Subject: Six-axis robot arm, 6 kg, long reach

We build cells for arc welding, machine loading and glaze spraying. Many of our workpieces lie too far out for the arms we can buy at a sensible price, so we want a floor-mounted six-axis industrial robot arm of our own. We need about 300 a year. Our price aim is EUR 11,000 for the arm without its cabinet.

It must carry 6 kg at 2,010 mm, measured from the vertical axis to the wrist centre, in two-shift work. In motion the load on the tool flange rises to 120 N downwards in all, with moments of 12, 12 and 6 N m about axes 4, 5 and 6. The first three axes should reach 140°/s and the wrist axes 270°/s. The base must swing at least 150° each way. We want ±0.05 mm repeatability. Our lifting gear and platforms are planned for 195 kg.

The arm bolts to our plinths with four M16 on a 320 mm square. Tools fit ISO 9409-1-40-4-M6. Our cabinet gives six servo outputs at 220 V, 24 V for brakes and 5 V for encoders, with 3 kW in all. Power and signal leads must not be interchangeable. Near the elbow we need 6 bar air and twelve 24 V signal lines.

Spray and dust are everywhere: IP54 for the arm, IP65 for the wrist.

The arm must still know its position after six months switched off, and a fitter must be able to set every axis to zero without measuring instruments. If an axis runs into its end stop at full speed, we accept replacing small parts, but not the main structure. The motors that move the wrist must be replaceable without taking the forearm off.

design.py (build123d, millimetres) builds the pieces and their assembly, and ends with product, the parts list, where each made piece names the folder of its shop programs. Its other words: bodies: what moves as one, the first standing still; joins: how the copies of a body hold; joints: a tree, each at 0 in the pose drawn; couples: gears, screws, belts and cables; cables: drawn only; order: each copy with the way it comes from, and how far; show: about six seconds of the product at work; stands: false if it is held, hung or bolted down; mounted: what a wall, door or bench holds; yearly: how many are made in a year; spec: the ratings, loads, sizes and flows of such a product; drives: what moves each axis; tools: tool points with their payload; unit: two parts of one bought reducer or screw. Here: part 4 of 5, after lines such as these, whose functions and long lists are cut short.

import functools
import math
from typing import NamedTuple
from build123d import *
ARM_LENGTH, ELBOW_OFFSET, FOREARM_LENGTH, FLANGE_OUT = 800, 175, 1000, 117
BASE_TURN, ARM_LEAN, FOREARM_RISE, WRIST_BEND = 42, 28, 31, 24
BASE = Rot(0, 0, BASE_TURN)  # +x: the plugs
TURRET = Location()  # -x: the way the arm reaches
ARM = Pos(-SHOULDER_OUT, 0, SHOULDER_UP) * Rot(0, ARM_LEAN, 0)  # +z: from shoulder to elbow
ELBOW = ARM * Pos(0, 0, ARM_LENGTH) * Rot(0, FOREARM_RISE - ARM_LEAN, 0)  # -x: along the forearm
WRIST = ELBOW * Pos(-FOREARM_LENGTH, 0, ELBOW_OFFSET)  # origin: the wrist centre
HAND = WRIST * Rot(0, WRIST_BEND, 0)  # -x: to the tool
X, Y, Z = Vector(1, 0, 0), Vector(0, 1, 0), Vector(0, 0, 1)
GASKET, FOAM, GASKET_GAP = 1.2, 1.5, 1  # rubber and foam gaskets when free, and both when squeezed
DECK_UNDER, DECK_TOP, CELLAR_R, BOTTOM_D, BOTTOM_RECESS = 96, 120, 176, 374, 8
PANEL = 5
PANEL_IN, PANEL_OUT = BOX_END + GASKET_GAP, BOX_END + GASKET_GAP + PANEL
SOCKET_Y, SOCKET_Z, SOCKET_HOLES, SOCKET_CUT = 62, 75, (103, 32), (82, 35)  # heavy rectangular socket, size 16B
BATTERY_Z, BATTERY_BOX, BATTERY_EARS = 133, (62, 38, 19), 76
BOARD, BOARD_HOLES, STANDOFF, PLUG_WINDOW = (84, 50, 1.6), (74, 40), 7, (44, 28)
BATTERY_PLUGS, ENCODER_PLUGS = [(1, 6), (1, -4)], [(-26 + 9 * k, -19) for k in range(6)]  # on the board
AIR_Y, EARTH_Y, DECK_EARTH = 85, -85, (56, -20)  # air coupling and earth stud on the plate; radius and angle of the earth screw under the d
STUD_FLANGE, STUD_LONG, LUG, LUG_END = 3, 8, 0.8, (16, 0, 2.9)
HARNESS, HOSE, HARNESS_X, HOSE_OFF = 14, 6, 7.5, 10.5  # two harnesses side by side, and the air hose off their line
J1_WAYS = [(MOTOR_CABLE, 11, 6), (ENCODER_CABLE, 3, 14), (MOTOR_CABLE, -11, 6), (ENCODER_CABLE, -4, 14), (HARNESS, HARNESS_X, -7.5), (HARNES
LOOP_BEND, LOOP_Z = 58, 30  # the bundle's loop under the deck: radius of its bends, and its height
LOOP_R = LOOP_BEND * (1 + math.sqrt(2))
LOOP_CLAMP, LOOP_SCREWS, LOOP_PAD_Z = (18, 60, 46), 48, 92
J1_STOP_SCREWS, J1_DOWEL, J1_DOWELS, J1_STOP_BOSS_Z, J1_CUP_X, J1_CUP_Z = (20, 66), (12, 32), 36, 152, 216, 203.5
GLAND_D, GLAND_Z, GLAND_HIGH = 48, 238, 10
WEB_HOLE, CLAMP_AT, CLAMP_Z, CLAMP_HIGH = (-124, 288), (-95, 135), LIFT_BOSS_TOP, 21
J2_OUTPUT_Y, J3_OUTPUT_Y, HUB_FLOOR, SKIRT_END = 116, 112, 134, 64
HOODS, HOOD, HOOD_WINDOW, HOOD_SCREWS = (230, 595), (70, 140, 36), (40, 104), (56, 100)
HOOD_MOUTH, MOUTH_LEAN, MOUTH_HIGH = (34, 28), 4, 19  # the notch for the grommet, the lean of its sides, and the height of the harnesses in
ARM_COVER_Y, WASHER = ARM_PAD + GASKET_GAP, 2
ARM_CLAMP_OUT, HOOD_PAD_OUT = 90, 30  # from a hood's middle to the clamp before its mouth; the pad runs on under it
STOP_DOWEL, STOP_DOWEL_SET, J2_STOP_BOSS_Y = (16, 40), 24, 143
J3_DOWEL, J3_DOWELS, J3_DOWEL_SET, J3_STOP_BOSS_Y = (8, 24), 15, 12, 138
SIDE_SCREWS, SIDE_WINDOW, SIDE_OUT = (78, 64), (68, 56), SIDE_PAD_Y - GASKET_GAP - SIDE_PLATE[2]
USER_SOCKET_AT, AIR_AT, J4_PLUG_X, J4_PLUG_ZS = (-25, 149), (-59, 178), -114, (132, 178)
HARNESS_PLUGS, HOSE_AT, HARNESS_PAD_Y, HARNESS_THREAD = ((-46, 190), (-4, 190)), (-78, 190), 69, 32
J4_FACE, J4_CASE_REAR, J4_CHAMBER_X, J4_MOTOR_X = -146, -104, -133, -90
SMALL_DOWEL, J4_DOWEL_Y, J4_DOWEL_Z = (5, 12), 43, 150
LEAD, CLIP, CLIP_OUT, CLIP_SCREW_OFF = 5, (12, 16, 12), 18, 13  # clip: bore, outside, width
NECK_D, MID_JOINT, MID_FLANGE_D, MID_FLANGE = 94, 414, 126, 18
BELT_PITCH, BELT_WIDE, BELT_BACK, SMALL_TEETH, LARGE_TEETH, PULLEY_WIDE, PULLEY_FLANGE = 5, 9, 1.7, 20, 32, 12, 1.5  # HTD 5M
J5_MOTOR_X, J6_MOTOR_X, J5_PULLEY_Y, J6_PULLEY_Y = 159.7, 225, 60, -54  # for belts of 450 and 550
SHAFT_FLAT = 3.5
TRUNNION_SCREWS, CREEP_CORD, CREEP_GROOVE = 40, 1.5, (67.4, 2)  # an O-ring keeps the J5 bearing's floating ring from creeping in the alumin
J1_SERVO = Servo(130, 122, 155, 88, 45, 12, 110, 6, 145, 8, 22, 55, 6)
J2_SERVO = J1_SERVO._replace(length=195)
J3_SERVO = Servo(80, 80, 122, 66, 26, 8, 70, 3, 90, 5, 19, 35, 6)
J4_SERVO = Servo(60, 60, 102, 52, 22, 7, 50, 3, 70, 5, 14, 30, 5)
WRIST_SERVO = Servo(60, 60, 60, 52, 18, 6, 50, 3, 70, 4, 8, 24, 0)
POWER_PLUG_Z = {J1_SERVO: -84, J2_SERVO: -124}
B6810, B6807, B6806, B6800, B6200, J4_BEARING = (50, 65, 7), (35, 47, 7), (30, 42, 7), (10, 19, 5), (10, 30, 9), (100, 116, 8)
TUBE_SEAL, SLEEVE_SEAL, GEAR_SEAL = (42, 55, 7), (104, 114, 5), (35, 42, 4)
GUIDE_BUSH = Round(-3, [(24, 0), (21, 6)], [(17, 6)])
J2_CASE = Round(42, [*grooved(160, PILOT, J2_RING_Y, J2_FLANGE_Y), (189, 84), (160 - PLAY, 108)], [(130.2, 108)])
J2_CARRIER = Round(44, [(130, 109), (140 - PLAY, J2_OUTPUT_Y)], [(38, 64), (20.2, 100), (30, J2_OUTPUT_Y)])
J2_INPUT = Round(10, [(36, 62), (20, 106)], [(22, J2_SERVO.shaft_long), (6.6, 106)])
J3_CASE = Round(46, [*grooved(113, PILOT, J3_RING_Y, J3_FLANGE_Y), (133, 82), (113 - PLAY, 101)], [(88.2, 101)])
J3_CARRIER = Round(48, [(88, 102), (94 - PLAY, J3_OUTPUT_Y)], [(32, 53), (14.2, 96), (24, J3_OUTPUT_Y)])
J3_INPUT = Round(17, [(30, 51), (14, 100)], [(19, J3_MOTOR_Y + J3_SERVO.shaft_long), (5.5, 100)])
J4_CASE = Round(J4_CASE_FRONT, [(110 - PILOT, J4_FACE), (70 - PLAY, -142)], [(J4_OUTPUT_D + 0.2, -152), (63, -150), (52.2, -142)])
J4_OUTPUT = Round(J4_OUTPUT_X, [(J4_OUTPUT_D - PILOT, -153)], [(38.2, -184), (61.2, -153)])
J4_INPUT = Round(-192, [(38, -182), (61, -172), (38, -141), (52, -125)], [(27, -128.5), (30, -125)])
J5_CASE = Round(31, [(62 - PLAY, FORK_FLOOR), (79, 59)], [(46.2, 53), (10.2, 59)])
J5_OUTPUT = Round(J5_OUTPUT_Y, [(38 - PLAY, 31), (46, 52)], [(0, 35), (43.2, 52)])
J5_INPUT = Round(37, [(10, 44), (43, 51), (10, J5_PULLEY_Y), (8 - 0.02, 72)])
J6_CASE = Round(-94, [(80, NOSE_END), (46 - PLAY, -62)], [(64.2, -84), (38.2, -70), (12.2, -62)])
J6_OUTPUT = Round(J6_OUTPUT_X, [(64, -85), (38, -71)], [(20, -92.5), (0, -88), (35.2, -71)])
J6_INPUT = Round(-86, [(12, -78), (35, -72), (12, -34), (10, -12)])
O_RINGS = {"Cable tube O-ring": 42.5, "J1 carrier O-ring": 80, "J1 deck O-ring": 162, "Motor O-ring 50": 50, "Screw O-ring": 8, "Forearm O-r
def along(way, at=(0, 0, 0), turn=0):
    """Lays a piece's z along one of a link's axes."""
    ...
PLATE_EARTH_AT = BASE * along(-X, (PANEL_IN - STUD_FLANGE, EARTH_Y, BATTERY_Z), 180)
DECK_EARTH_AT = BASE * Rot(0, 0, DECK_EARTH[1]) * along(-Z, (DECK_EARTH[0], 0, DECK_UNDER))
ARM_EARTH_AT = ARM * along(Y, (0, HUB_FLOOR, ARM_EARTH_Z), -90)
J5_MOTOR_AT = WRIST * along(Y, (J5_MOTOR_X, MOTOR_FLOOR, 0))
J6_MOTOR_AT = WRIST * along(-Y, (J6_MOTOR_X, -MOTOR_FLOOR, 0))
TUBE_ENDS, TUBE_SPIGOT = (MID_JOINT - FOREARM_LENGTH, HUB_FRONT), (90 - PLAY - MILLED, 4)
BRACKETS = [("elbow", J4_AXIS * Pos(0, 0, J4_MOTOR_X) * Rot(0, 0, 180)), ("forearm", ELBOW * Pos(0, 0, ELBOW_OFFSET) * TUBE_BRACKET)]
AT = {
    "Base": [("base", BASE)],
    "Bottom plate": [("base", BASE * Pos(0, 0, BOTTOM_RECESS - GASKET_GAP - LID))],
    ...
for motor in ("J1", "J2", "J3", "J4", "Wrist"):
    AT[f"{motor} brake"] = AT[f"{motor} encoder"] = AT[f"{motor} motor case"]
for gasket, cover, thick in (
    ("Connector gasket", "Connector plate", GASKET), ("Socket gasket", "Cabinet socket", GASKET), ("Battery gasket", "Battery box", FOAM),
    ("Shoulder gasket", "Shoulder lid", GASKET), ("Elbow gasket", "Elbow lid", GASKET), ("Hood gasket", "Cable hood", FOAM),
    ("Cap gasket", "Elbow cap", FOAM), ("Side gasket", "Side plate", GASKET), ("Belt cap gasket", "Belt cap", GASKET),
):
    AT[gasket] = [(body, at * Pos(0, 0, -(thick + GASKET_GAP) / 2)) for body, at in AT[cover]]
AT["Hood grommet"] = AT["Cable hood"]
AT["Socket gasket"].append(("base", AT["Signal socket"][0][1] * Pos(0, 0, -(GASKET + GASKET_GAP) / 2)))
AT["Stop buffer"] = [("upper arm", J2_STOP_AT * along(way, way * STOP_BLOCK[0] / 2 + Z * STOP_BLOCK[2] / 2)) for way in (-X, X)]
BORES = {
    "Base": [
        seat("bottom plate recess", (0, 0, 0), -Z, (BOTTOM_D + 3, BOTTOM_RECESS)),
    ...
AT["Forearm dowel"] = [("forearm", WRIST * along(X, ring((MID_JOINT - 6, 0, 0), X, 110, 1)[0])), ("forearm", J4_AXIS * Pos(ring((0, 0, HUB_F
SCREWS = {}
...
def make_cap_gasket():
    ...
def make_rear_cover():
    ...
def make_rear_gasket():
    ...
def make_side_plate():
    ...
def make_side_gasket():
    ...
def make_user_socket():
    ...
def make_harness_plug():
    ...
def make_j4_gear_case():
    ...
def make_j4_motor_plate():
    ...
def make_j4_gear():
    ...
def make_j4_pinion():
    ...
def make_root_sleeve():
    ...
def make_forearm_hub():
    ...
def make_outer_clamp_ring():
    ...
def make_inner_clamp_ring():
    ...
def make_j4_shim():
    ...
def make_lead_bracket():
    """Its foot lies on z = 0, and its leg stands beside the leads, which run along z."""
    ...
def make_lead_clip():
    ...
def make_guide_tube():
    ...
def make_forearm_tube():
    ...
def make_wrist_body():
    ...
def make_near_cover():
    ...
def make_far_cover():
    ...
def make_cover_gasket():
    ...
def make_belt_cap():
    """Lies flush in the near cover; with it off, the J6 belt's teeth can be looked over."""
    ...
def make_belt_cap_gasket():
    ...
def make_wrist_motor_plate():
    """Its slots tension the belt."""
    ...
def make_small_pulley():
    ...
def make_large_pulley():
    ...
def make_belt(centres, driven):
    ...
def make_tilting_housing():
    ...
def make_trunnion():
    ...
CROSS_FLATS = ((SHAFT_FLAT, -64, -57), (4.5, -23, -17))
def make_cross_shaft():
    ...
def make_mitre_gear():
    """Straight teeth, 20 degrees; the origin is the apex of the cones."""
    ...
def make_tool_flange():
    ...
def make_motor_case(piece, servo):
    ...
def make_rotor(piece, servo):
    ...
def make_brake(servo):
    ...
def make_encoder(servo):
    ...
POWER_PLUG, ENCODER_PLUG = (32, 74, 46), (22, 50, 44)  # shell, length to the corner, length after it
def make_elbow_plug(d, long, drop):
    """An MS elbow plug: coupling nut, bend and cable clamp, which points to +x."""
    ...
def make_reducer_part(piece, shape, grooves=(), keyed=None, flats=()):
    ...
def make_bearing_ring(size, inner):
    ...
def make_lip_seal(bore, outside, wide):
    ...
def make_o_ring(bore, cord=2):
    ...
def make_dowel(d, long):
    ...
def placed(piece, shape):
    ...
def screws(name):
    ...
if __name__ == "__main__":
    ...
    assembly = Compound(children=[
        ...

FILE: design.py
        *placed("Screw O-ring", make_o_ring(O_RINGS["Screw O-ring"])),  # Screw O-ring
        *placed("J1 pinion", make_j1_pinion()),  # J1 pinion
        *placed("Bearing 6806 inner", make_bearing_ring(B6806, True)),  # Bearing 6806 inner
        *placed("Bearing 6806 outer", make_bearing_ring(B6806, False)),  # Bearing 6806 outer
        *placed("J1 motor case", make_motor_case("J1 motor case", J1_SERVO)),  # J1 motor case
        *placed("J1 rotor", make_rotor("J1 rotor", J1_SERVO)),  # J1 rotor
        *placed("J2 motor case", make_motor_case("J2 motor case", J2_SERVO)),  # J2 motor case
        *placed("J2 rotor", make_rotor("J2 rotor", J2_SERVO)),  # J2 rotor
        *placed("Motor O-ring 110", make_o_ring(O_RINGS["Motor O-ring 110"])),  # Motor O-ring 110
        *placed("Power plug", make_elbow_plug(*POWER_PLUG)),  # Power plug
        *placed("Encoder plug", make_elbow_plug(*ENCODER_PLUG)),  # Encoder plug

        *placed("J2 reducer case", make_reducer_part("J2 reducer case", J2_CASE)),  # J2 reducer case
        *placed("J2 case O-ring", make_o_ring(O_RINGS["J2 case O-ring"])),  # J2 case O-ring
        *placed("J2 reducer input", make_reducer_part("J2 reducer input", J2_INPUT, keyed=J2_SERVO)),  # J2 reducer input
        *placed("J2 reducer carrier", make_reducer_part("J2 reducer carrier", J2_CARRIER, grooves=[(O_RINGS["J2 carrier O-ring"], J2_OUTPUT_Y)])),  # J2 reducer carrier
        *placed("J2 carrier O-ring", make_o_ring(O_RINGS["J2 carrier O-ring"])),  # J2 carrier O-ring
        *placed("Upper arm", make_upper_arm()),  # Upper arm
        *placed("Shoulder lid", make_shoulder_lid()),  # Shoulder lid
        *placed("Elbow lid", make_elbow_lid()),  # Elbow lid
        *placed("Cable hood", make_cable_hood()),  # Cable hood
        *placed("Arm clamp", make_harness_clamp("Arm clamp", MOUTH_HIGH + GASKET_GAP, -1)),  # Arm clamp
        *placed("Elbow stop", make_elbow_stop()),  # Elbow stop
        *placed("Elbow cup", make_elbow_cup()),  # Elbow cup
        *placed("Elbow dowel", make_dowel(*J3_DOWEL)),  # Elbow dowel
        *placed("J3 reducer carrier", make_reducer_part("J3 reducer carrier", J3_CARRIER, grooves=[(O_RINGS["J3 carrier O-ring"], J3_OUTPUT_Y)])),  # J3 reducer carrier
        *placed("J3 carrier O-ring", make_o_ring(O_RINGS["J3 carrier O-ring"])),  # J3 carrier O-ring
        *placed("J3 reducer case", make_reducer_part("J3 reducer case", J3_CASE)),  # J3 reducer case
        *placed("J3 case O-ring", make_o_ring(O_RINGS["J3 case O-ring"])),  # J3 case O-ring
        *placed("J3 reducer input", make_reducer_part("J3 reducer input", J3_INPUT, keyed=J3_SERVO)),  # J3 reducer input
        *placed("J3 motor case", make_motor_case("J3 motor case", J3_SERVO)),  # J3 motor case
        *placed("J3 rotor", make_rotor("J3 rotor", J3_SERVO)),  # J3 rotor
        *placed("Motor O-ring 70", make_o_ring(O_RINGS["Motor O-ring 70"])),  # Motor O-ring 70
        *placed("Elbow housing", make_elbow_housing()),  # Elbow housing
        *placed("Elbow cap", make_elbow_cap()),  # Elbow cap
        *placed("Rear cover", make_rear_cover()),  # Rear cover
        *placed("Rear gasket", make_rear_gasket()),  # Rear gasket
        *placed("Side plate", make_side_plate()),  # Side plate
        *placed("User socket", make_user_socket()),  # User socket
        *placed("Harness plug", make_harness_plug()),  # Harness plug
        *placed("Signal plug", make_harness_plug()),  # Signal plug
        *placed("J4 gear case", make_j4_gear_case()),  # J4 gear case
        *placed("J4 motor plate", make_j4_motor_plate()),  # J4 motor plate
        *placed("J4 plate dowel", make_dowel(*SMALL_DOWEL)),  # J4 plate dowel
        *placed("J4 motor case", make_motor_case("J4 motor case", J4_SERVO)),  # J4 motor case
        *placed("J4 rotor", make_rotor("J4 rotor", J4_SERVO)),  # J4 rotor
        *placed("J4 pinion", make_j4_pinion()),  # J4 pinion
        *placed("J4 gear", make_j4_gear()),  # J4 gear
        *placed("Bearing 6807 inner", make_bearing_ring(B6807, True)),  # Bearing 6807 inner
        *placed("Bearing 6807 outer", make_bearing_ring(B6807, False)),  # Bearing 6807 outer
        *placed("J4 gear seal", make_lip_seal(*GEAR_SEAL)),  # J4 gear seal
        *placed("J4 reducer case", make_reducer_part("J4 reducer case", J4_CASE)),  # J4 reducer case
        *placed("J4 case O-ring", make_o_ring(O_RINGS["J4 case O-ring"])),  # J4 case O-ring
        *placed("J4 wave generator", make_reducer_part("J4 wave generator", J4_INPUT)),  # J4 wave generator
        *placed("J4 reducer output", make_reducer_part("J4 reducer output", J4_OUTPUT)),  # J4 reducer output
        *placed("Root sleeve", make_root_sleeve()),  # Root sleeve
        *placed("J4 bearing inner", make_bearing_ring(J4_BEARING, True)),  # J4 bearing inner
        *placed("J4 bearing outer", make_bearing_ring(J4_BEARING, False)),  # J4 bearing outer
        *placed("Forearm hub", make_forearm_hub()),  # Forearm hub
        *placed("Sleeve seal", make_lip_seal(*SLEEVE_SEAL)),  # Sleeve seal
        *placed("Outer clamp ring", make_outer_clamp_ring()),  # Outer clamp ring
        *placed("Inner clamp ring", make_inner_clamp_ring()),  # Inner clamp ring
        *placed("J4 shim", make_j4_shim()),  # J4 shim
        *placed("Guide tube", make_guide_tube()),  # Guide tube
        *placed("Guide bush", make_bush(GUIDE_BUSH, 1.5)),  # Guide bush
        *placed("Lead bracket", make_lead_bracket()),  # Lead bracket
        *placed("Lead clip", make_lead_clip()),  # Lead clip
        *placed("Forearm tube", make_forearm_tube()),  # Forearm tube
        *placed("Forearm O-ring", make_o_ring(O_RINGS["Forearm O-ring"])),  # Forearm O-ring
        *placed("Wrist body", make_wrist_body()),  # Wrist body
        *placed("Near cover", make_near_cover()),  # Near cover
        *placed("Far cover", make_far_cover()),  # Far cover
        *placed("Cover gasket", make_cover_gasket()),  # Cover gasket
        *placed("Belt cap", make_belt_cap()),  # Belt cap
        *placed("Belt cap gasket", make_belt_cap_gasket()),  # Belt cap gasket
        *placed("Wrist motor plate", make_wrist_motor_plate()),  # Wrist motor plate
        *placed("Wrist motor case", make_motor_case("Wrist motor case", WRIST_SERVO)),  # Wrist motor case
        *placed("Wrist rotor", make_rotor("Wrist rotor", WRIST_SERVO)),  # Wrist rotor
        *placed("Small pulley", make_small_pulley()),  # Small pulley
        *placed("Large pulley", make_large_pulley()),  # Large pulley
        *placed("J5 belt", make_belt(J5_MOTOR_X, LARGE_TEETH)),  # J5 belt
        *placed("J6 belt", make_belt(J6_MOTOR_X, SMALL_TEETH)),  # J6 belt
        *placed("J5 reducer case", make_reducer_part("J5 reducer case", J5_CASE)),  # J5 reducer case
        *placed("J5 wave generator", make_reducer_part("J5 wave generator", J5_INPUT, flats=[(SHAFT_FLAT, 62, 72)])),  # J5 wave generator
        *placed("J5 reducer output", make_reducer_part("J5 reducer output", J5_OUTPUT)),  # J5 reducer output
        *placed("Tilting housing", make_tilting_housing()),  # Tilting housing
        *placed("Trunnion", make_trunnion()),  # Trunnion
        *placed("J5 bearing O-ring", make_o_ring(B6810[1], CREEP_CORD)),  # J5 bearing O-ring
        *placed("Cross shaft", make_cross_shaft()),  # Cross shaft
        *placed("Bearing 6800 inner", make_bearing_ring(B6800, True)),  # Bearing 6800 inner
        *placed("Bearing 6800 outer", make_bearing_ring(B6800, False)),  # Bearing 6800 outer
        *placed("Mitre gear", make_mitre_gear()),  # Mitre gear
        *placed("Bearing 6200 inner", make_bearing_ring(B6200, True)),  # Bearing 6200 inner
        *placed("Bearing 6200 outer", make_bearing_ring(B6200, False)),  # Bearing 6200 outer
        *placed("J6 reducer case", make_reducer_part("J6 reducer case", J6_CASE)),  # J6 reducer case
        *placed("J6 case O-ring", make_o_ring(O_RINGS["J6 case O-ring"])),  # J6 case O-ring
        *placed("J6 wave generator", make_reducer_part("J6 wave generator", J6_INPUT, flats=CROSS_FLATS[1:])),  # J6 wave generator
        *placed("J6 reducer output", make_reducer_part("J6 reducer output", J6_OUTPUT)),  # J6 reducer output
        *placed("Tool flange", make_tool_flange()),  # Tool flange
        *placed("J1 brake", make_brake(J1_SERVO)),  # J1 brake
        *placed("J1 encoder", make_encoder(J1_SERVO)),  # J1 encoder
        *placed("J2 brake", make_brake(J2_SERVO)),  # J2 brake
        *placed("J2 encoder", make_encoder(J2_SERVO)),  # J2 encoder
        *placed("J3 brake", make_brake(J3_SERVO)),  # J3 brake
        *placed("J3 encoder", make_encoder(J3_SERVO)),  # J3 encoder
        *placed("J4 brake", make_brake(J4_SERVO)),  # J4 brake
        *placed("J4 encoder", make_encoder(J4_SERVO)),  # J4 encoder
        *placed("Wrist brake", make_brake(WRIST_SERVO)),  # Wrist brake
        *placed("Wrist encoder", make_encoder(WRIST_SERVO)),  # Wrist encoder
        *placed("Connector gasket", make_connector_gasket()),  # Connector gasket
        *placed("Socket gasket", make_socket_gasket()),  # Socket gasket
        *placed("Battery gasket", make_battery_gasket()),  # Battery gasket
        *placed("Shoulder gasket", make_shoulder_gasket()),  # Shoulder gasket
        *placed("Elbow gasket", make_elbow_gasket()),  # Elbow gasket
        *placed("Hood gasket", make_hood_gasket()),  # Hood gasket
        *placed("Cap gasket", make_cap_gasket()),  # Cap gasket
        *placed("Side gasket", make_side_gasket()),  # Side gasket
        *placed("Hood grommet", make_hood_grommet()),  # Hood grommet
        *placed("Forearm dowel", make_dowel(*SMALL_DOWEL)),  # Forearm dowel
        *screws("Bottom plate screw"),  # Bottom plate screw
        *screws("Connector plate screw"),  # Connector plate screw
        *screws("Socket screw"),  # Socket screw
        *screws("Battery box screw"),  # Battery box screw
        *screws("Board screw"),  # Board screw
        *screws("Earth screw"),  # Earth screw
        *screws("Cable tube screw"),  # Cable tube screw
        *screws("Loop clamp screw"),  # Loop clamp screw
        *screws("J1 carrier screw"),  # J1 carrier screw
        *placed("Deck washer", make_deck_washer()),  # Deck washer
        *screws("J1 stop screw"),  # J1 stop screw
        *screws("Stop block screw"),  # Stop block screw
        *screws("Crush cup screw"),  # Crush cup screw
        *screws("J1 case screw"),  # J1 case screw
        *screws("J1 gear screw"),  # J1 gear screw
        *screws("J1 pinion screw"),  # J1 pinion screw
        *screws("J1 plate screw"),  # J1 plate screw
        *screws("Large motor screw"),  # Large motor screw
        *screws("Clamp screw"),  # Clamp screw
        *screws("J2 case screw"),  # J2 case screw
        *screws("J2 input screw"),  # J2 input screw
        *screws("Arm screw"),  # Arm screw
        *screws("Elbow screw"),  # Elbow screw
        *placed("Hub washer", make_hub_washer()),  # Hub washer
        *screws("Lid screw"),  # Lid screw
        *screws("Hood screw"),  # Hood screw
        *screws("Arm clamp screw"),  # Arm clamp screw
        *screws("Elbow stop screw"),  # Elbow stop screw
        *screws("Elbow cup screw"),  # Elbow cup screw
        *screws("Arm earth screw"),  # Arm earth screw
        *screws("J3 case screw"),  # J3 case screw
        *screws("J3 input screw"),  # J3 input screw
        *screws("J3 motor screw"),  # J3 motor screw
        *screws("Cap screw"),  # Cap screw
        *screws("Rear cover screw"),  # Rear cover screw
        *screws("Side plate screw"),  # Side plate screw
        *screws("Gear case screw"),  # Gear case screw
        *screws("J4 plate screw"),  # J4 plate screw
        *screws("J4 motor screw"),  # J4 motor screw
        *screws("J4 pinion screw"),  # J4 pinion screw
        *screws("J4 gear screw"),  # J4 gear screw
        *screws("J4 case screw"),  # J4 case screw
        *screws("J4 output screw"),  # J4 output screw
        *screws("Outer clamp screw"),  # Outer clamp screw
        *screws("Inner clamp screw"),  # Inner clamp screw
        *screws("Bracket screw"),  # Bracket screw
        *screws("Clip screw"),  # Clip screw
        *screws("Sleeve screw"),  # Sleeve screw
        *screws("Wrist screw"),  # Wrist screw
        *screws("Wrist motor screw"),  # Wrist motor screw
        *screws("Tension screw"),  # Tension screw
        *screws("Cover screw"),  # Cover screw
        *screws("Cup screw"),  # Cup screw
        *screws("J5 case screw"),  # J5 case screw
        *screws("J5 output screw"),  # J5 output screw
        *screws("Trunnion screw"),  # Trunnion screw
        *screws("J6 case screw"),  # J6 case screw
        *screws("Flange screw"),  # Flange screw
        *screws("Grease plug"),  # Grease plug
        *screws("Vent plug"),  # Vent plug
        *screws("Drain plug"),  # Drain plug
        *screws("Small pulley set screw"),  # Small pulley set screw
        *screws("Large pulley set screw"),  # Large pulley set screw
        *screws("Mitre set screw"),  # Mitre set screw
    ])


# ---------------------------------------------------------------- the product
YELLOW, BLACK = "#f9b112 paint", "#0d1016 paint"
MADE = {
    "Base": ("aluminium A356", BLACK),
    "Bottom plate": ("steel DC01", "zinc steel"),
    "Bottom gasket": ("rubber NBR", "black rubber"),
    "Connector plate": ("mild steel S235", BLACK),
    "Connector gasket": ("rubber NBR", "black rubber"),
    "Battery box": ("ABS", "black plastic"),
    "Battery gasket": ("foam", "black rubber"),
    "Battery board": ("FR4", "green plastic"),
    "Home mark": ("stainless steel 304", "stainless steel"),
    "Cable tube": ("steel C45", "blackened steel"),
    "Stop block": ("steel C45", "zinc steel"),
    "J1 centre gear": ("case-hardening steel 16MnCr5", "steel"),
    "J1 pinion": ("case-hardening steel 16MnCr5", "steel"),
    "Turret": ("ductile iron", YELLOW),
    "J1 motor plate": ("aluminium 6061-T6", YELLOW),
    "Upper arm": ("aluminium A356", YELLOW),
    "Shoulder lid": ("steel DC01", YELLOW),
    "Elbow lid": ("steel DC01", YELLOW),
    "Cable hood": ("ABS", "black plastic"),
    "Elbow stop": ("steel C45", YELLOW),
    "Elbow housing": ("aluminium A356", YELLOW),
    "Elbow cap": ("ABS", "#0d1016 plastic"),
    "Rear cover": ("ABS", "#0d1016 plastic"),
    "Side plate": ("mild steel S235", YELLOW),
    "J4 gear case": ("aluminium 6061-T6", YELLOW),
    "J4 motor plate": ("aluminium 6061-T6", "aluminium"),
    "J4 pinion": ("case-hardening steel 16MnCr5", "steel"),
    "J4 gear": ("case-hardening steel 16MnCr5", "steel"),
    "Root sleeve": ("aluminium 6061-T6", YELLOW),
    "Guide tube": ("aluminium 6061-T6", "aluminium"),
    "Forearm tube": ("aluminium A356", YELLOW),
    "Wrist body": ("aluminium A356", YELLOW),
    "Near cover": ("aluminium A356", YELLOW),
    "Far cover": ("aluminium A356", YELLOW),
    "Cover gasket": ("rubber NBR", "black rubber"),
    "Belt cap": ("steel DC01", YELLOW),
    "Wrist motor plate": ("mild steel S235", "zinc steel"),
    "Small pulley": ("aluminium 6061-T6", "anodised aluminium"),
    "Large pulley": ("aluminium 6061-T6", "anodised aluminium"),
    "Tilting housing": ("aluminium A356", YELLOW),
    "Trunnion": ("steel C45", "steel"),
    "Cross shaft": ("alloy steel 42CrMo4", "steel"),
    "Tool flange": ("steel C45", "nickel"),
    "Shoulder gasket": ("rubber NBR", "black rubber"),
    "Elbow gasket": ("rubber NBR", "black rubber"),
    "Side gasket": ("rubber NBR", "black rubber"),
    "Hood gasket": ("foam", "black rubber"),
    "Cap gasket": ("foam", "black rubber"),
    "Rear gasket": ("foam", "black rubber"),
    "Belt cap gasket": ("rubber NBR", "black rubber"),
    "Stop buffer": ("rubber NBR", "black rubber"),
    "Elbow cup": ("mild steel S235", YELLOW),
    "Forearm hub": ("steel C45", YELLOW),
    "Outer clamp ring": ("steel C45", YELLOW),
    "Inner clamp ring": ("steel C45", "steel"),
    "J1 stop": ("alloy steel 42CrMo4", "blackened steel"),
    "Crush cup": ("mild steel S235", "zinc steel"),
    "Crush cap": ("steel C45", "zinc steel"),
    "J4 shim": ("stainless steel 304", "stainless steel"),
    "Lead bracket": ("mild steel S235", "zinc steel"),
    "Rating plate": ("stainless steel 304", "stainless steel"),
}


def bought(name, grams, finish="steel", material="steel", **more):
    return {"bought": name, "grams": grams, "finish": finish, "material": material, **more}


def thread(d, pitch, z0, z1, male=True):
    return {"male": male, "d": d, "pitch": pitch, "from": [0, 0, z0], "to": [0, 0, z1]}


def receptacles(servo):
    x = servo.body / 2 + 8
    return [{"male": True, "d": d, "pitch": pitch, "from": [x, 0, z], "to": [x + 12, 0, z]} for d, pitch, z in ((POWER_PLUG[0], 1.41, POWER_PLUG_Z[servo]), (ENCODER_PLUG[0], 1.27, -servo.length - servo.cap / 2 - 4))]


BOUGHT = {
    "Cabinet socket": bought("heavy rectangular socket 16B, bulkhead housing with coded 40-pole pin insert and earth, 16 A 500 V", 320, "grey paint", "aluminium"),
    "Signal socket": bought("heavy rectangular socket 16B, bulkhead housing with coded 72-pole sleeve insert, 10 A 250 V", 330, "grey paint", "aluminium"),
    "Socket gasket": bought("flange gasket for bulkhead housing 16B, NBR", 3, "black rubber", "rubber NBR"),
    "Battery pack": bought("lithium battery pack 2 x ER14505 3.6 V 5 Ah, primary cells in a foam sleeve, with lead and keyed plug", 40, "blue plastic", "PVC"),
    "Standoff": bought(f"tapped weld bush M3x{STANDOFF}", 1, threads=[thread(3, 0.5, STANDOFF, 1, False)]),
    "Earth stud": bought(f"flanged earthing weld stud M6x{STUD_LONG}", 3, threads=[thread(6, 1, 0, STUD_LONG)]),
    "Earth lug": bought("crimp ring terminal M6, 2.5 mm2", 2, "zinc steel", "copper"),
    "Arm earth lug": bought("crimp ring terminal M6, 0.5 to 1 mm2, with insulation grip", 1.5, "zinc steel", "copper"),
    "Earth nut": {"bought": "ISO4032 M6"},
    "Hub washer": {"bought": "ISO7089 M10"},
    "Deck washer": {"bought": "ISO7089 M12"},
    "Hood grommet": bought("slit grommet for two 14 mm cables and a 6 mm hose", 10, "black rubber", "rubber NBR"),
    "Air coupling": bought("push-in bulkhead air coupling M12x1 with seal, for 6 mm hose, 10 bar", 25, "nickel", "brass", threads=[thread(12, 1, 0, -6)]),
    "User socket": bought("12-pole signal socket M18x1 with seal and cap, 24 V 2 A", 40, "nickel", "brass", threads=[thread(18, 1, 0, -6)]),
    "Harness plug": bought("bulkhead connector M32x1.5 with seal, metal shell, key N, 24-pole 13 A 500 V", 110, "#171b14 paint", "aluminium", threads=[thread(HARNESS_THREAD, 1.5, 0, -12)]),
    "Signal plug": bought("bulkhead connector M32x1.5 with seal, metal shell, key W, 41-pole 5 A", 110, "#171b14 paint", "aluminium", threads=[thread(HARNESS_THREAD, 1.5, 0, -12)]),
    "Loop clamp": bought("split clamp block for six cables and a hose", 40, "black plastic", "PA6"),
    "Cable bush": bought("push-in cable bush with bell mouth, 44 mm hole, 38 mm bore", 7, "black plastic", "PA6"),
    "Harness clamp": bought("split clamp for two 14 mm cables and a 6 mm hose", 30, "black plastic", "PA6"),
    "Arm clamp": bought("split clamp for two 14 mm cables over a 6 mm hose", 25, "black plastic", "PA6"),
    "Guide bush": bought("push-in cable bush with bell mouth, 21 mm hole, 17 mm bore", 1.5, "black plastic", "PA6"),
    "Lead clip": bought("rubber-lined P-clip 12 mm, for M4", 5, "zinc steel"),
    "Power plug": bought("MS3108 elbow plug, shell 20, 7-pole, 23 A 500 V", 130, "#171b14 paint", "aluminium", threads=[thread(POWER_PLUG[0], 1.41, 1, 12, False)]),
    "Encoder plug": bought("MS3108 elbow plug, shell 14, 7-pole", 80, "#171b14 paint", "aluminium", threads=[thread(ENCODER_PLUG[0], 1.27, 1, 12, False)]),
    "Cable gland": bought("slit sealing insert 48 mm for six cables and a hose, IP54", 14, "black rubber", "rubber NBR"),
    "Cable tube seal": bought("radial shaft seal 42x55x7 NBR", 12, "black rubber", "rubber NBR"),
    "Sleeve seal": bought("slim radial shaft seal 104x114x5 NBR", 15, "black rubber", "rubber NBR"),
    "J4 gear seal": bought("slim radial shaft seal 35x42x4 NBR", 3, "black rubber", "rubber NBR"),
    "J5 belt": bought("toothed belt HTD 450-5M-9", 15, "black rubber", "rubber CR"),
    "J6 belt": bought("toothed belt HTD 550-5M-9", 18, "black rubber", "rubber CR"),
    "Mitre gear": bought("hardened mitre gear, module 1, 25 teeth, bore 10", 28),
    **{f"{name} dowel": {"bought": "ISO2338 {}x{}".format(*size)} for name, size in (("Forearm", SMALL_DOWEL), ("J4 plate", SMALL_DOWEL), ("J1 stop", J1_DOWEL), ("Stop", STOP_DOWEL), ("Elbow", J3_DOWEL))},
    "J5 bearing O-ring": {"bought": f"ORING {B6810[1]}x{CREEP_CORD}"},
    **{f"J4 bearing {race}": bought("slim crossed roller bearing 100x116x8, width 0/-0.12, preloaded, C 7.2 kN, C0 13.9 kN", grams) for race, grams in (("inner", 50), ("outer", 110))},
}
BOUGHT |= {name: {"bought": f"ORING {bore}x2"} for name, bore in O_RINGS.items()}
for number, size, grams in ((6810, B6810, 52), (6807, B6807, 28), (6806, B6806, 24), (6800, B6800, 6), (6200, B6200, 32)):
    for race in ("inner", "outer"):
        BOUGHT[f"Bearing {number} {race}"] = bought(f"sealed ball bearing {number}-2RS C3 {'x'.join(map(str, size))}", round(grams * (0.35 if race == "inner" else 0.65), 1))
for motor, rating, rpm, brake, grams in (
    ("J1", "130 frame 1.5 kW 4.8 Nm", 4000, 8, 8200), ("J2", "130 frame 2 kW 7.7 Nm", 4000, 12, 10400), ("J3", "80 frame 750 W 2.4 Nm", 5000, 4, 3200),
    ("J4", "60 frame 400 W 1.27 Nm", 5000, 1.3, 1700), ("Wrist", "60 frame flat 100 W 0.32 Nm", 5000, 0.4, 800),
):
    seal = "" if motor == "Wrist" else "shaft oil seal, "  # the other shafts end in a grease room
    for part, share, *look in (("motor case", 0.62, BLACK, "aluminium"), ("rotor", 0.23), ("brake", 0.13, "zinc steel"), ("encoder", 0.02, "green plastic", "FR4")):
        BOUGHT[f"{motor} {part}"] = bought(f"AC servo motor {rating} 220 V, to {rpm} rpm, IP65, with {seal}24 V {brake} Nm brake and 17-bit absolute encoder", round(grams * share), *look)
BOUGHT["J1 motor case"]["threads"], BOUGHT["J2 motor case"]["threads"] = receptacles(J1_SERVO), receptacles(J2_SERVO)
REDUCERS = {
    "J1": ("hollow cycloidal reducer RV-100C 36.75:1 with angular contact main bearings, allowable moment 2450 Nm", {"reducer case": 8100, "reducer carrier": 10800, "reducer input": 600}),
    "J2": ("cycloidal reducer RV-80N 129:1 with angular contact main bearings", {"reducer case": 4000, "reducer carrier": 5300, "reducer input": 330}),
    "J3": ("cycloidal reducer RV-25N 126:1 with angular contact main bearings", {"reducer case": 1700, "reducer carrier": 2100, "reducer input": 160}),
    "J4": ("hollow strain wave reducer size 25 50:1 with crossed roller bearing", {"reducer case": 700, "reducer output": 950, "wave generator": 450}),
    "J5": ("strain wave reducer size 17 50:1 with crossed roller bearing and input shaft", {"reducer case": 420, "reducer output": 160, "wave generator": 100}),
    "J6": ("strain wave reducer size 14 50:1, high-torque type, with crossed roller bearing and input shaft", {"reducer case": 330, "reducer output": 170, "wave generator": 90}),
}
for axis, (name, parts) in REDUCERS.items():
    BOUGHT |= {f"{axis} {part}": bought(name, grams, "blackened steel" if (axis, part) == ("J6", "reducer case") else "steel") for part, grams in parts.items()}
BOUGHT |= {name: {"bought": f"{kind} M{m}x{length}", "finish": "blackened steel"} for name, (kind, m, length) in SCREWS.items()}
for name in ("Sleeve screw", "Wrist screw", "Side plate screw", "Lid screw", "Gear case screw", "Cover screw", "Cup screw"):
    BOUGHT[name]["finish"] = YELLOW
BOUGHT["Grease plug"] = bought("screw plug M10x1 with captive NBR seal", 8, YELLOW, threads=[thread(10, 1, 0, -8)])
BOUGHT["Vent plug"] = bought("taper plug DIN 906 M10x1 with sealing coat", 4, YELLOW, threads=[thread(10, 1, 0, -8)])
BOUGHT["Drain plug"] = bought("taper plug DIN 906 M16x1.5 with sealing coat", 12, "blackened steel", threads=[thread(16, 1.5, 0, -10)])

pieces = {name: {"folder": name.lower().replace(" ", "_"), "material": material, "finish": finish} for name, (material, finish) in MADE.items()} | BOUGHT
for name, bores in BORES.items():
    taps = [{"male": False, "d": b.steps[0][0], "pitch": b.pitch, "from": list(p), "to": list(p - b.way * b.steps[0][1])} for b in bores if b.kind == "tap" for p in b.spots]
    if taps:
        pieces[name]["threads"] = pieces[name].get("threads", []) + taps

bodies = {"base": []}

for name, copies in AT.items():
    for k, (body, _) in enumerate(copies, 1):
        bodies.setdefault(body, []).append(f"{name}-{k}")


def point(link, *p):
    return [round(v, 3) for v in (link * Pos(*p)).position]


def direction(link, way):
    return [round(v, 6) for v in (link * Pos(way)).position - link.position]


def hinge(name, on, moves, axis, limits=None, posed=0):
    """A hinge about the z of axis; limits are the controller's, counted from its zero."""
    joint = {"name": name, "type": "hinge", "on": on, "moves": moves, "at": point(axis, 0, 0, 0), "axis": direction(axis, Z)}
    return joint | ({"range": [v - posed for v in limits]} if limits else {})


def put(*names, link=TURRET, way=Z, travel=60, **more):
    """A step of assembly. A name without a number stands for all its copies, (name, first, last) for some."""
    copies = []
    for name in names:
        if isinstance(name, tuple):
            copies += [f"{name[0]}-{k}" for k in range(name[1], name[2] + 1)]
        else:
            copies += [f"{name}-{k + 1}" for k in range(len(AT[name]))] if name in AT else [name]
    return {"put": copies, "from": direction(link, way), "travel": travel, **more}


def first(*names):
    return {"put": put(*names)["put"]}


def group(name, *steps):
    return {"group": name, "steps": list(steps)}


def motor_parts(motor, k=1):
    return [f"{motor} {part}-{k}" for part in ("motor case", "rotor", "brake", "encoder")]


def reducer_parts(axis):
    return [f"{axis} {part}-1" for part in REDUCERS[axis][1]]


def races(number, k=1):
    return [f"Bearing {number} {race}-{k}" for race in ("inner", "outer")]


def flange_screws(name):
    """Each comes in from beside the forearm tube, then along it."""
    steps = []
    for k, (_, at) in enumerate(AT[name], 1):
        _, y, z = (WRIST.inverse() * at).position
        steps.append({"put": [f"{name}-{k}"], "path": [direction(at, Z * 40), direction(WRIST, Vector(0, y, z) * 2)]})
    return steps


def wrist_drive(k, axis, at):
    """A wrist motor on its plate, with its pulley."""
    return [
        group(f"{axis} motor", first(*motor_parts("Wrist", k)), put(f"Wrist motor plate-{k}", link=at), put(("Wrist motor screw", 4 * k - 3, 4 * k), link=at, way=-Z, travel=90),
              put(f"Small pulley-{k}", link=at), put(f"Small pulley set screw-{k}", link=at, way=X, travel=40)),
        put(f"@{axis} motor", link=at, travel=120),
        put(("Tension screw", 4 * k - 3, 4 * k), link=at),
    ]


def each(name, *numbers, travel=60):
    """These copies one by one, each along its own z."""
    return [put(f"{name}-{k}", link=AT[name][k - 1][1], travel=travel) for k in numbers]


def lead_clip(k):
    at = BRACKETS[k - 1][1]
    return [put(f"Lead bracket-{k}", link=at), put(("Bracket screw", 2 * k - 1, 2 * k), link=at), put(f"Lead clip-{k}", link=at), put(f"Clip screw-{k}", link=at, way=-Y, travel=15)]


on_base, on_arm, on_elbow, on_wrist, on_hand = (functools.partial(put, link=link) for link in (BASE, ARM, ELBOW, WRIST, HAND))
order = [
    first("Base"),
    put("J1 stop dowel"), put("J1 stop"), put("J1 stop screw"), *each("Crush cup", 1, 2, travel=20), *each("Crush cup screw", 1, 2, travel=45),
    on_base("Home mark", way=-X), on_base("Rating plate", way=-Y), on_base("Drain plug", way=DRAIN_OUT),
    group("J1 reducer", first(*reducer_parts("J1")), put("J1 centre gear"), put("J1 gear screw"), put(*races(6810)), put("J1 case O-ring"), put("J1 carrier O-ring", "J1 deck O-ring", way=-Z)),
    group("turret", first("Turret"), put("Cable tube seal", way=-Z, travel=90), put("@J1 reducer", way=-Z, travel=100), put("J1 case screw", way=-Z),
          *each("Crush cup", 3, 4, travel=20), *each("Crush cup screw", 3, 4, travel=45), *each("Crush cap", 1, 2, travel=20)),
    put("@turret", travel=150),
    put("Deck washer", way=-Z, travel=160), put("J1 carrier screw", way=-Z, travel=160),
    group("cable tube", first("Cable tube"), put("Cable tube O-ring", travel=150), put("Cable bush", way=-Z)),
    put("@cable tube", way=-Z, travel=260), put("Cable tube screw", way=-Z, travel=120),
    put("Earth lug-2", way=-Z, travel=120), put("Earth screw", way=-Z, travel=120), put("Loop clamp", way=-Z, travel=120), put("Loop clamp screw", way=-Z, travel=120),
    put("Grease plug-1", "Vent plug-1"), put("Vent plug-2", link=AT["Vent plug"][1][1], travel=30), put("Cable gland"), put("Harness clamp"), put("Clamp screw"),
    put("Motor O-ring 50-1", "Screw O-ring"), put("J1 motor plate"), put("J1 plate screw"),
    group("J1 motor", first(*motor_parts("J1")), put("Motor O-ring 110-1", way=-Z, travel=70), put("J1 pinion", way=-Z), put("J1 pinion screw", way=-Z, travel=80), put(*races(6806), way=-Z)),
    put("@J1 motor", travel=350), put(("Large motor screw", 1, 4), travel=260),
    group("J2 reducer", first(*reducer_parts("J2")), put("J2 case O-ring", way=-Y)), put("@J2 reducer", way=Y, travel=140), put("J2 case screw", way=Y, travel=80),
    put("Motor O-ring 110-2", way=-Y, travel=100), put(*motor_parts("J2"), way=-Y, travel=200), put(("Large motor screw", 5, 8), way=-Y, travel=280),
    put("J2 input screw", way=Y, travel=90), put("J2 carrier O-ring", way=Y),
    group("Stop block", first("Stop block"), *each("Stop buffer", 1, 2)),
    group("upper arm", first("Upper arm"), on_arm("Stop dowel", "Elbow dowel", way=-Y), on_arm("@Stop block", way=-Y), on_arm("Elbow stop", way=-Y),
          on_arm("Stop block screw", "Elbow stop screw", way=-Y), on_arm("Arm earth lug", way=Y, travel=90), on_arm("Arm earth screw", way=Y, travel=90)),
    put("@upper arm", way=Y, travel=120), put(("Hub washer", 1, 12), way=Y, travel=90), put("Arm screw", "Grease plug-2", way=Y, travel=110),
    group("J3 reducer", first(*reducer_parts("J3")), put("J3 case O-ring", way=-Y)),
    group("elbow", first("Elbow housing"), put("@J3 reducer", way=Y, travel=100), put("J3 case screw", way=Y),
          put("Motor O-ring 70", way=-Y, travel=100), put(*motor_parts("J3"), way=-Y, travel=140), put("J3 motor screw", way=-Y, travel=190),
          put("J3 input screw", way=Y, travel=90), put("J3 carrier O-ring", way=Y), put("Harness plug", "Signal plug", "Air coupling-3", way=Y), on_elbow("Vent plug-3", way=X),
          *each("Elbow cup", 1, 2, travel=20), *each("Elbow cup screw", 1, 2, travel=35)),
    put("@elbow", way=-Y, travel=100), put(("Hub washer", 13, 18), way=Y, travel=90), put("Elbow screw", "Grease plug-3", way=Y, travel=110),
    group("J4 reducer", first(*reducer_parts("J4")), on_elbow("J4 gear", way=X), on_elbow("J4 gear screw", way=X), on_elbow(*races(6807), way=X)),
    group("J4 motor", first(*motor_parts("J4")), on_elbow("Motor O-ring 50-2", way=-X), on_elbow("J4 pinion", way=-X), on_elbow("J4 pinion screw", way=-X)),
    group("J4 plate", first("J4 motor plate"), on_elbow("J4 gear seal", way=-X)),
    group("J4 drive", first("J4 gear case"), on_elbow("J4 plate dowel", way=X), on_elbow("@J4 plate", way=X), on_elbow("J4 plate screw", way=X),
          on_elbow("@J4 motor", way=X), on_elbow("J4 motor screw", way=X, travel=170), *lead_clip(1)),
    on_elbow("@J4 drive", way=-X, travel=200), on_elbow("Gear case screw", way=-X, travel=80), put(("Grease plug", 4, 5), way=-Y),
    on_elbow("J4 case O-ring", way=-X), on_elbow("@J4 reducer", way=-X, travel=80), on_elbow("Root sleeve", way=-X, travel=80), on_elbow("J4 case screw", way=-X, travel=90),
    # The hub goes in, and is jacked out again, with its seal, bearing and clamp rings on it.
    group("seal ring", first("Outer clamp ring"), on_elbow("Sleeve seal", way=-X)),
    group("hub", first("Forearm hub"), on_elbow("Forearm dowel-2", way=-X), on_elbow("@seal ring", way=X), on_elbow("J4 bearing inner", "J4 bearing outer", way=X),
          on_elbow("Inner clamp ring", way=X), on_elbow("Inner clamp screw", way=X), on_elbow("Guide tube", way=X, travel=130), on_elbow("Guide bush-1", way=-X), on_elbow("Guide bush-2", way=X),
          on_elbow("J4 shim", way=X, travel=130)),
    on_elbow("@hub", way=-X, travel=140), on_elbow("Outer clamp screw", way=-X), on_elbow("J4 output screw", way=-X),
    on_elbow("Forearm O-ring-1", way=-X), on_elbow("Forearm tube", way=-X), *flange_screws("Sleeve screw"), *lead_clip(2),
    group("tilting housing", first("Tilting housing"), *each("Vent plug", 4, 5, travel=30)),
    group("cross shaft", first("Trunnion"), put(*races(6800, 1), way=-Y), put(*races(6800, 2), way=Y), put(*races(6810, 2), way=-Y), put("Cross shaft", way=-Y), put("Mitre gear-1", way=Y), on_hand("Mitre set screw-1", way=X, travel=30)),
    group("J6 reducer", first(*reducer_parts("J6")), on_hand(*races(6200), way=X), on_hand("Mitre gear-2", way=X), put("Mitre set screw-2", link=AT["Mitre gear"][1][1], way=X, travel=30)),
    group("wrist", first("Wrist body"), on_wrist("@tilting housing", way=-X, travel=120), put(*reducer_parts("J5"), way=Y), put("J5 case screw", way=Y), put("J5 output screw", way=-Y, travel=110),
          put("J5 bearing O-ring", way=-Y), put("@cross shaft", way=-Y, travel=70), put("Trunnion screw", way=-Y),
          on_hand("J6 case O-ring", way=-X), on_hand("@J6 reducer", way=-X, travel=80), on_hand("J6 case screw", way=-X), on_hand("Tool flange", way=-X), on_hand("Flange screw", way=-X),
          put("Large pulley", way=Y), on_wrist("Large pulley set screw", way=X, travel=40), put("Small pulley-3", way=-Y), on_hand("Small pulley set screw-3", way=X, travel=20),
          *wrist_drive(1, "J5", J5_MOTOR_AT), *wrist_drive(2, "J6", J6_MOTOR_AT),
          # The belts are endless: each is laid over its pulleys with the motor slid in, and the tension screws are tightened then
          first("J5 belt") | {"in_place": "wound"}, first("J6 belt") | {"in_place": "wound"}, on_wrist("Forearm dowel-1", "Forearm O-ring-2", way=X)),
    on_wrist("@wrist", way=-X), *flange_screws("Wrist screw"),
    group("near cover", first("Near cover"), put("Belt cap gasket", way=-Y), put("Belt cap", way=-Y), put("Cup screw", way=-Y)),
    put("Cover gasket-1", way=-Y), put("@near cover", way=-Y), put(("Cover screw", 1, 10), way=-Y),
    put("Cover gasket-2", way=Y), put("Far cover", way=Y), put(("Cover screw", 11, 20), way=Y),
    put("Power plug-1", "Encoder plug-1", way=X), put("Power plug-2", "Encoder plug-2", way=-Z, travel=14),
    put("Shoulder gasket", "Elbow gasket", "Hood gasket", way=Y), put("Hood grommet", way=Y), put("Shoulder lid", "Elbow lid", "Cable hood", way=Y), put("Lid screw", "Hood screw", way=Y),
    put("Arm clamp", way=Y), put("Arm clamp screw", way=Y),
    group("side plate", first("Side plate"), put("User socket", "Air coupling-2", way=-Y)),
    put("Side gasket", way=-Y), put("@side plate", way=-Y), put("Side plate screw", way=-Y),
    put("Cap gasket", way=-Y, travel=90), put("Elbow cap", way=-Y, travel=90), put("Cap screw", way=-Y, travel=110),
    on_elbow("Rear gasket", way=X), on_elbow("Rear cover", way=X), on_elbow("Rear cover screw", way=X, travel=80),
    group("connector plate", first("Connector plate"), on_base("Standoff", "Earth stud", way=-X), on_base("Battery board", way=-X), on_base("Board screw", way=-X),
          on_base("Socket gasket", way=X), on_base("Cabinet socket", "Signal socket", "Air coupling-1", way=X), on_base("Socket screw", way=X),
          on_base("Earth lug-1", way=-X), on_base("Earth nut", way=-X)),
    on_base("Connector gasket", way=X), on_base("@connector plate", way=X), on_base("Connector plate screw", way=X),
    on_base("Battery gasket", way=X), on_base("Battery pack", way=X), on_base("Battery box", way=X), on_base("Battery box screw", way=X),
    put("Bottom gasket", way=-Z), put("Bottom plate", way=-Z), put("Bottom plate screw", way=-Z),
]


def cable(d, finish, start, end, *points):
    """A cable through (body, link, x, y, z) points, which leaves the first along start and reaches the last along end. Where z is left out it runs along the link's z axis."""
    p = [(link * Pos(*xyz)).position for _, link, *xyz in points]
    inner = ((b - a) * (c - b).dot(c - b) + (c - b) * (b - a).dot(b - a) for a, b, c in zip(p, p[1:], p[2:]))
    ways = [Vector(direction(points[0][1], start)), *inner, Vector(direction(points[-1][1], end))]
    ways = [way if len(xyz) == 3 else Vector(direction(link, Z)) for way, (_, link, *xyz) in zip(ways, points)]
    return {"d": d, "finish": finish, "through": [[at[0], [round(v, 2) for v in q], [round(v, 4) for v in way.normalized()]] for at, q, way in zip(points, p, ways)]}


def on(body, link, *points):
    return [(body, link, *p) for p in points]


def j1_loop():
    """Frames along the middle of the J1 bundle, from the loop clamp round the cellar and up into the tube. It lies untwisted with J1 at zero."""
    lying = lambda r, angle, z, dip=0: Rot(0, 0, angle - 90) * Pos(0, r, z) * Rot(0, -90 - dip, 0)
    top, fall = LOOP_PAD_Z - LOOP_CLAMP[2] / 2, ((0.1, 6), (0.4, 10), (0.75, 9), (0.95, 3), (1, 0), (1, 0), (1, 0))  # share of the drop, and slope
    wall = [Pos(x, 0, 0) * lying(LOOP_R, 90, top) for x in (LOOP_CLAMP[0] / 2, -LOOP_CLAMP[0] / 2)]
    wall += [lying(LOOP_R, 120 + 32.5 * k, top + (LOOP_Z - top) * f, dip) for k, (f, dip) in enumerate(fall)]
    inward = [Pos(LOOP_BEND, -LOOP_BEND, 0) * lying(LOOP_BEND, angle, LOOP_Z) for angle in (0, 30, 60)]
    upward = [Pos(LOOP_BEND, 0, LOOP_Z + LOOP_BEND) * Rot(0, -angle, 0) * Pos(-LOOP_BEND, 0, 0) for angle in (90, 60, 30, 0)]
    frames = [*wall, *inward, *upward, Pos(0, 0, DECK_UNDER), Pos(0, 0, GLAND_Z)]
    runs = [(b.position - a.position).length for a, b in zip(frames[1:], frames[2:])]
    return [BASE * frame * Rot(0, 0, -BASE_TURN * sum(runs[: max(k - 1, 0)]) / sum(runs)) for k, frame in enumerate(frames[:-1])]


def through_j1(k, end, *onward):
    """From the connector plate to the loop clamp, and from there to the gland on the turret: 0.9 m of free length, which J1 twists by 180 degrees a metre."""
    d, x, y = J1_WAYS[k]
    loop = [("base", frame, x, y) for frame in j1_loop()]
    return cable(d, "black rubber", -X, end, *on("base", BASE, *TO_LOOP[k]), *loop, ("turret", Pos(0, 0, GLAND_Z + GLAND_HIGH / 2), x, y), *onward)


def in_conduit(k, end, d, bare, *points):
    """The cable of a large motor, and the corrugated conduit that covers it, past its first bare points, up to its plug."""
    points = on("turret", TURRET, *points)
    core = through_j1(k, end, *points)
    return core, core | {"d": d, "through": core["through"][bare - len(points) :]}


def up_the_arm(side, plug):
    """From the clamp, in a loop round the shoulder, through the upper arm and in a loop round the elbow. Side 0 is the hose, on the inside of the bends."""
    x, off, mouth = HARNESS_X * side, HOSE_OFF * (not side), ARM_COVER_Y + MOUTH_HIGH
    dive = [(mouth, 66), (mouth, 54), (213, 30), (198, 0), (174, -36), (160, -85)]  # y, and the way from a hood's middle to its mouth
    inside = [*((y, HOODS[0] - s) for y, s in dive), *((y, HOODS[1] + s) for y, s in dive[::-1])]
    low, high = ([("upper arm", ARM * Pos(x, mouth - off, z + end), 0, 0) for end in (-9, 9)] for z in (HOODS[0] - ARM_CLAMP_OUT, HOODS[1] + ARM_CLAMP_OUT))
    clamp = AT["Harness clamp"][0][1]
    return ([("turret", clamp * along(Y, (x, y, CLAMP_HIGH + off)), 0, 0) for y in (-8, 8)]
            + on("turret", clamp, (x, 70 - off / 2, 38 + off), (x - 5, 120 - off, 95 + off / 2 + 7 * side))
            + on("upper arm", ARM, (x, 252 - off, 0), (x, 231 - off, 76)) + low + on("upper arm", ARM, *((x, y - off, z) for y, z in inside)) + high
            + on("upper arm", ARM, (x - 9, 221 - off, 738), (x - 32, 228 - off, 795))
            + on("elbow", ELBOW, (x - 42, 226 - off, 75), (plug[0] / 2 - 20, 195 - off, 155), (plug[0], 145 - off, plug[1] - 3), (plug[0], HARNESS_PAD_Y + (34 if side else 14), plug[1])))


def from_harness(lead):
    """A core that runs in the power harness from the base's socket, and leaves its jacket inside the upper arm, between the arm's two clamps."""
    middle = (ARM * Pos(0, 0, ARM_LENGTH / 2)).position.Z
    return lead | {"through": [p for p in POWER_HARNESS["through"] if p[1][2] < middle] + lead["through"]}


def from_plug(k, dx, dz, *points):
    x, z = HARNESS_PLUGS[k]
    return on("elbow", ELBOW, (x + dx, HARNESS_PAD_Y - 26, z + dz), *points)


def through_j4(y, z):
    """From the clip in the elbow through the guide tube and the forearm tube to the second clip: 0.52 m of free length, which J4 twists by 345 degrees a metre."""
    y, z, ends = y * LEAD / 2, z * LEAD / 2, (CLIP[2] / 2, -CLIP[2] / 2)
    far = MID_JOINT - TUBE_SPIGOT[1] - CLIP_OUT
    return ([("elbow", ELBOW * along(-X, (J4_MOTOR_X + CLIP_OUT + x, y, ELBOW_OFFSET + z)), 0, 0) for x in ends]
            + on("forearm", WRIST, (FOREARM_LENGTH - 215, 1.2 * y, 1.2 * z), (600, 5 * y, 5 * z))
            + [("forearm", WRIST * along(-X, (far + x, y, z)), 0, 0) for x in ends] + on("forearm", WRIST, (330, 3 * y, 3 * z)))


# Supply, all from the cabinet through the two sockets on the base:
#   servo outputs, 3 x 220 V and earth: J1 7.5 A (19 A peak), J2 9 A (22 A), J3 4 A (10 A), J4 2.8 A (4 A), J5 and J6 1 A (2 A) each;
#   each drive keeps its peak within what its reducer bears, and J1 and J2 take two 16 A contacts a phase
#   brakes, 24 V DC: 0.8 A each for J1 and J2, 0.4 A for J3, 0.3 A each for J4 to J6, on a pair in each motor's power cable
#   encoders, 5 V, 0.15 A each, with a serial pair; 3.6 V, 0.1 mA each from the battery board while the cabinet is off
#   user signals, 24 V, 2 A, in the signal harness to the elbow's side plate; air at 6 bar goes there in a hose of its own
# The cabinet has the breaker of the mains and the fuses of the 24 V; the battery's fuse is on its board.
# Base, connector plate and upper arm each have an earth lead, the arm's from the power harness; each motor's earth core bonds the link that it is bolted to.
# The cables are drawn in before the gland, the clamps and the covers close, and their crimp contacts go into the sockets last.
# Each motor and brake has its own drive in the cabinet, and its encoder goes to that drive. All cables are rated for torsion, the wrist's leads for 360 degrees a metre.
# J1 and J2 have their own cables (4 x 1.5 mm2 and a brake pair). J3 to J6 share two harnesses as far as the plugs in the elbow, and have their own leads from there:
#   power, 25 x 0.5 mm2: 12 phases, 4 brake pairs and 4 earths on the 24 poles of the harness plug, and the upper arm's earth
#   signals, 18 screened pairs: 4 x (5 V, serial, battery), 12 user lines and 5 screens on the 41 poles of the signal plug
# The wrist motors' leads are unplugged through the hatches under the covers, before a motor or the wrist comes off.
# The stop buttons of cabinet and pendant open the drives' contactor and the brakes' 24 V through a safety relay.
BOARD_AT, SOCKET_BACK = AT["Battery board"][0][1], PANEL_OUT + GASKET_GAP - 12
POWER, SIGNAL = "orange plastic", "green plastic"
TO_LOOP = [
    [(SOCKET_BACK, -40, SOCKET_Z), (200, -26, 80), (139, 50, 83), (69, 131, 85)],
    [(SOCKET_BACK, 62, SOCKET_Z), (200, 66, 74), (130, 98, 73), (70, 138, 72)],
    [(SOCKET_BACK, -62, SOCKET_Z), (200, -50, 66), (134, 40, 58), (70, 126, 57)],
    [(SOCKET_BACK, 80, SOCKET_Z), (200, 80, 68), (130, 100, 65), (70, 138, 65)],
    [(SOCKET_BACK, 45, SOCKET_Z), (200, 48, 72), (130, 76, 69), (66, 114, 72)],
    [(SOCKET_BACK, -84, SOCKET_Z), (190, -70, 74), (116, 20, 66), (62, 108, 59)],
    [(PANEL_OUT - 14, AIR_Y, BATTERY_Z), (228, 86, 118), (204, 88, 86), (130, 92, 84), (70, 128, 70)],
]
POWER_HARNESS = through_j1(5, -Y, *on("turret", TURRET, (-11, -15, 278), (-23, -18, 301), (-46, -6, 325), (-67, 26, 330), (-79, 59, 311), (-87, 90, 281)), *up_the_arm(-1, HARNESS_PLUGS[0]))
cables = [
    *in_conduit(0, Z, 16, 1, (14, 1, 263), (37, -23, 287), (64, -32, 291), (110, -15, 289), (139, 25, 292), (154, 52, 316), (157.5, 58.2, 341)),  # J1 power and brake
    *in_conduit(1, Z, 13, 3, (-3, 17, 260), (-17, 25, 270), (-46, 43, 262), (-57, 66, 251), (-58, 118, 270), (-14, 141, 325), (65, 150, 320), (168, 133, 323), (180, 101, 366), (158, 82, 392), (136, 61, 423), (133.5, 58.2, 440.5)),  # J1 encoder
    *in_conduit(2, -X, 16, 4, (-21, 12, 268), (-33, 21, 276), (-66, 45, 273), (-92, 50, 269), (-125, 30, 274), (-132, 0, 279), (-116, -48, 280), (-108, -84, 283), (-119, -111, 288), (-149, -124, 292)),  # J2 power and brake
    *in_conduit(3, -X, 13, 4, (-11, 17, 259), (-28, 23, 265), (-65, 44, 255), (-105, 73, 263), (-131, 48, 289), (-131, -3, 298), (-113, -56, 299), (-98, -140, 298), (-103, -195, 302), (-125, -217, 312), (-151, -221.5, 316)),  # J2 encoder
    POWER_HARNESS,
    through_j1(4, -Y, *on("turret", TURRET, (4, -34, 307), (-7, -41, 326), (-42, -30, 363), (-66, 25, 365), (-64, 55, 339), (-62, 68, 319)), *up_the_arm(1, HARNESS_PLUGS[1])),  # signal harness
    through_j1(6, -Y, *on("turret", TURRET, (1, -2, 265), (-6, -24, 296), (-26, -26, 326), (-52, -10, 343), (-62, 31, 345), (-69, 60, 317), (-80, 96, 290)), *up_the_arm(0, HOSE_AT)),  # air hose
    *(cable(6, colour, -Y, -Z, *from_plug(k, 0, 6, (x0, 14, 199), (x0 + 10, -18, 196), (x - 4, -38, 168), (x, -38, 125), (x, -34, 85), (x, -40, 60), (x, -59, 48), (x, -116, 53), (x, -134, 43), (x, -141, 26)))
      for k, colour, x0, x in ((0, POWER, -46, -11), (1, SIGNAL, -10, 11))),  # J3
    *(cable(6, colour, -Y, -Z, *from_plug(k, 6, 0, *bend, (37, y, 144)))
      for k, colour, bend, y in ((0, POWER, [(-32, 21, 191), (-15, 2, 190), (28, -11, 172)], -11), (1, SIGNAL, [(12, 13, 192), (24, 4, 184), (34, 4, 169)], 11))),  # J4
    *(cable(LEAD, colour, -Y, -Z, *from_plug(k, dx, 0, *bend), *through_j4(y, 1), *on("forearm", WRIST, (275, 4 * y - 6, 18), (243, 4 * y - 9, 35), (x + 24, 4 * y - 19, 36.5), (x + 5, -31, 32), (x, -33, 19)))
      for k, colour, dx, bend, y, x in ((0, POWER, 0, [(-46, 26, 186), (-51, 9, 180)], 1, J5_MOTOR_X - 11), (1, SIGNAL, -6, [(-20, 15, 185), (-44, -1, 178)], -1, J5_MOTOR_X + 11))),  # J5
    *(cable(LEAD, colour, -Y, -X, *from_plug(k, -2, -6, *bend), *through_j4(y, -1), *on("forearm", WRIST, (288, 16, z * 0.6 - 3), (262, 30, z), (J6_MOTOR_X + 19, 33, z)))
      for k, colour, bend, y, z in ((0, POWER, [(-47.5, 26, 180), (-52, 9, 174.5)], 1, 11), (1, SIGNAL, [(-20, 13, 177), (-44, -1, 172.5)], -1, -11))),  # J6
    cable(6, "grey plastic", -Y, -Y, *from_plug(1, 4, -6, (-7, 0, 166), (-22, -27, 163), (-25, -42, 154), (USER_SOCKET_AT[0], SIDE_OUT + 14, USER_SOCKET_AT[1]))),  # user signals
    cable(HOSE, "black rubber", -Y, -Y, *on("elbow", ELBOW, (HOSE_AT[0], HARNESS_PAD_Y - 14, HOSE_AT[1]), (-77, 30, 194), (-71, 0, 199), (-62, -28, 187), (-59, -45, 179), (AIR_AT[0], SIDE_OUT + 14, AIR_AT[1]))),  # air to the side plate
    *(cable(1.2, colour, Z, Z, *on("base", BOARD_AT, (x0 + x + 3, y0, -STANDOFF - PANEL), (x0 + x, y0, -4.5))) for x0, y0 in BATTERY_PLUGS[:1]
      for colour, x in (("red plastic", 0), ("black plastic", -2))),  # battery to board
    *(cable(2.5, "grey plastic", Z, -Z, *on("base", BOARD_AT, (x + 1, y, 7), (x + 3, y + 3, 22), (x + 12, 6, 33), (x / 2 + 42, 33, 31), (40 + 6 * k, 48, 14), (40 + 6 * k, 49, PANEL_IN - STANDOFF - SOCKET_BACK)))
      for k, (x, y) in enumerate(ENCODER_PLUGS)),  # a pair from the board to each encoder's cores in the signal socket
    cable(3.5, "yellow plastic", -X, -X, *on("base", BASE, (SOCKET_BACK, -96, 82), (SOCKET_BACK - 11, -92, 88), (SOCKET_BACK - 11, -86, 97), (SOCKET_BACK - 7, -84, 102)), *on("base", PLATE_EARTH_AT, LUG_END)),  # earth of the plate
    cable(3.5, "yellow plastic", -X, -X, *on("base", BASE, (SOCKET_BACK, -96, 68), (195, -95, 68), (135, -58, 76), (95, -35, 89)), *on("base", DECK_EARTH_AT, LUG_END)),  # earth of the base
    from_harness(cable(2, "yellow plastic", Z, -X, *on("upper arm", ARM, (-HARNESS_X, 156, 334), (-21, 147, 350), (-35, 144, 333), (-30, 142, 280), (-8, 146, 180), (0, 148, 126), (0, 143, 75)), *on("upper arm", ARM_EARTH_AT, LUG_END))),  # earth of the upper arm
]

J1_RATIO, J2_RATIO, J3_RATIO, STRAIN_WAVE_RATIO = 36.75, 129, 126, 50
product = {
    "name": "Six-axis industrial robot arm, 6 kg, 2010 mm",
    "yearly": 300,

    "pieces": pieces,
    "bodies": bodies,
    "joins": [
        ["Home mark-1", "Base-1", "glue"],
        ["Rating plate-1", "Base-1", "glue"],
        ["Guide tube-1", "Forearm hub-1", "glue"],
        *([f"Guide bush-{k}", "Guide tube-1", "press"] for k in (1, 2)),
        *([f"Stop buffer-{k}", "Stop block-1", "glue"] for k in (1, 2)),
        *([f"Crush cap-{k}", f"Crush cup-{k + 2}", "press"] for k in (1, 2)),
        *([f"J1 stop dowel-{k}", "Base-1", "press"] for k in (1, 2)),
        *([f"J4 plate dowel-{k}", "J4 gear case-1", "press"] for k in (1, 2)),
        *([dowel, "Upper arm-1", "press"] for dowel in ("Stop dowel-1", "Elbow dowel-1", "Elbow dowel-2")),
        ["Cable gland-1", "Turret-1", "press"],
        ["Cable bush-1", "Cable tube-1", "press"],
        ["Cable tube seal-1", "Turret-1", "press"],
        ["Sleeve seal-1", "Outer clamp ring-1", "press"],
        ["J4 gear seal-1", "J4 motor plate-1", "press"],
        ["Forearm dowel-1", "Wrist body-1", "press"],
        ["Forearm dowel-2", "Forearm hub-1", "press"],
        ["Earth stud-1", "Connector plate-1", "weld"],
        *([f"Standoff-{k}", "Connector plate-1", "weld"] for k in range(1, 5)),
        # A bearing's ring is tight on steel only. An outer ring is a push fit where it must float.
        ["Bearing 6810 inner-1", "J1 centre gear-1", "press"],
        ["Bearing 6806 inner-1", "J1 pinion-1", "press"],
        ["Bearing 6807 inner-1", "J4 gear-1", "press"],
        ["Bearing 6810 inner-2", "Trunnion-1", "press"],
        ["Bearing 6800 outer-1", "Trunnion-1", "press"],
        ["Bearing 6800 outer-2", "Trunnion-1", "press"],
    ],
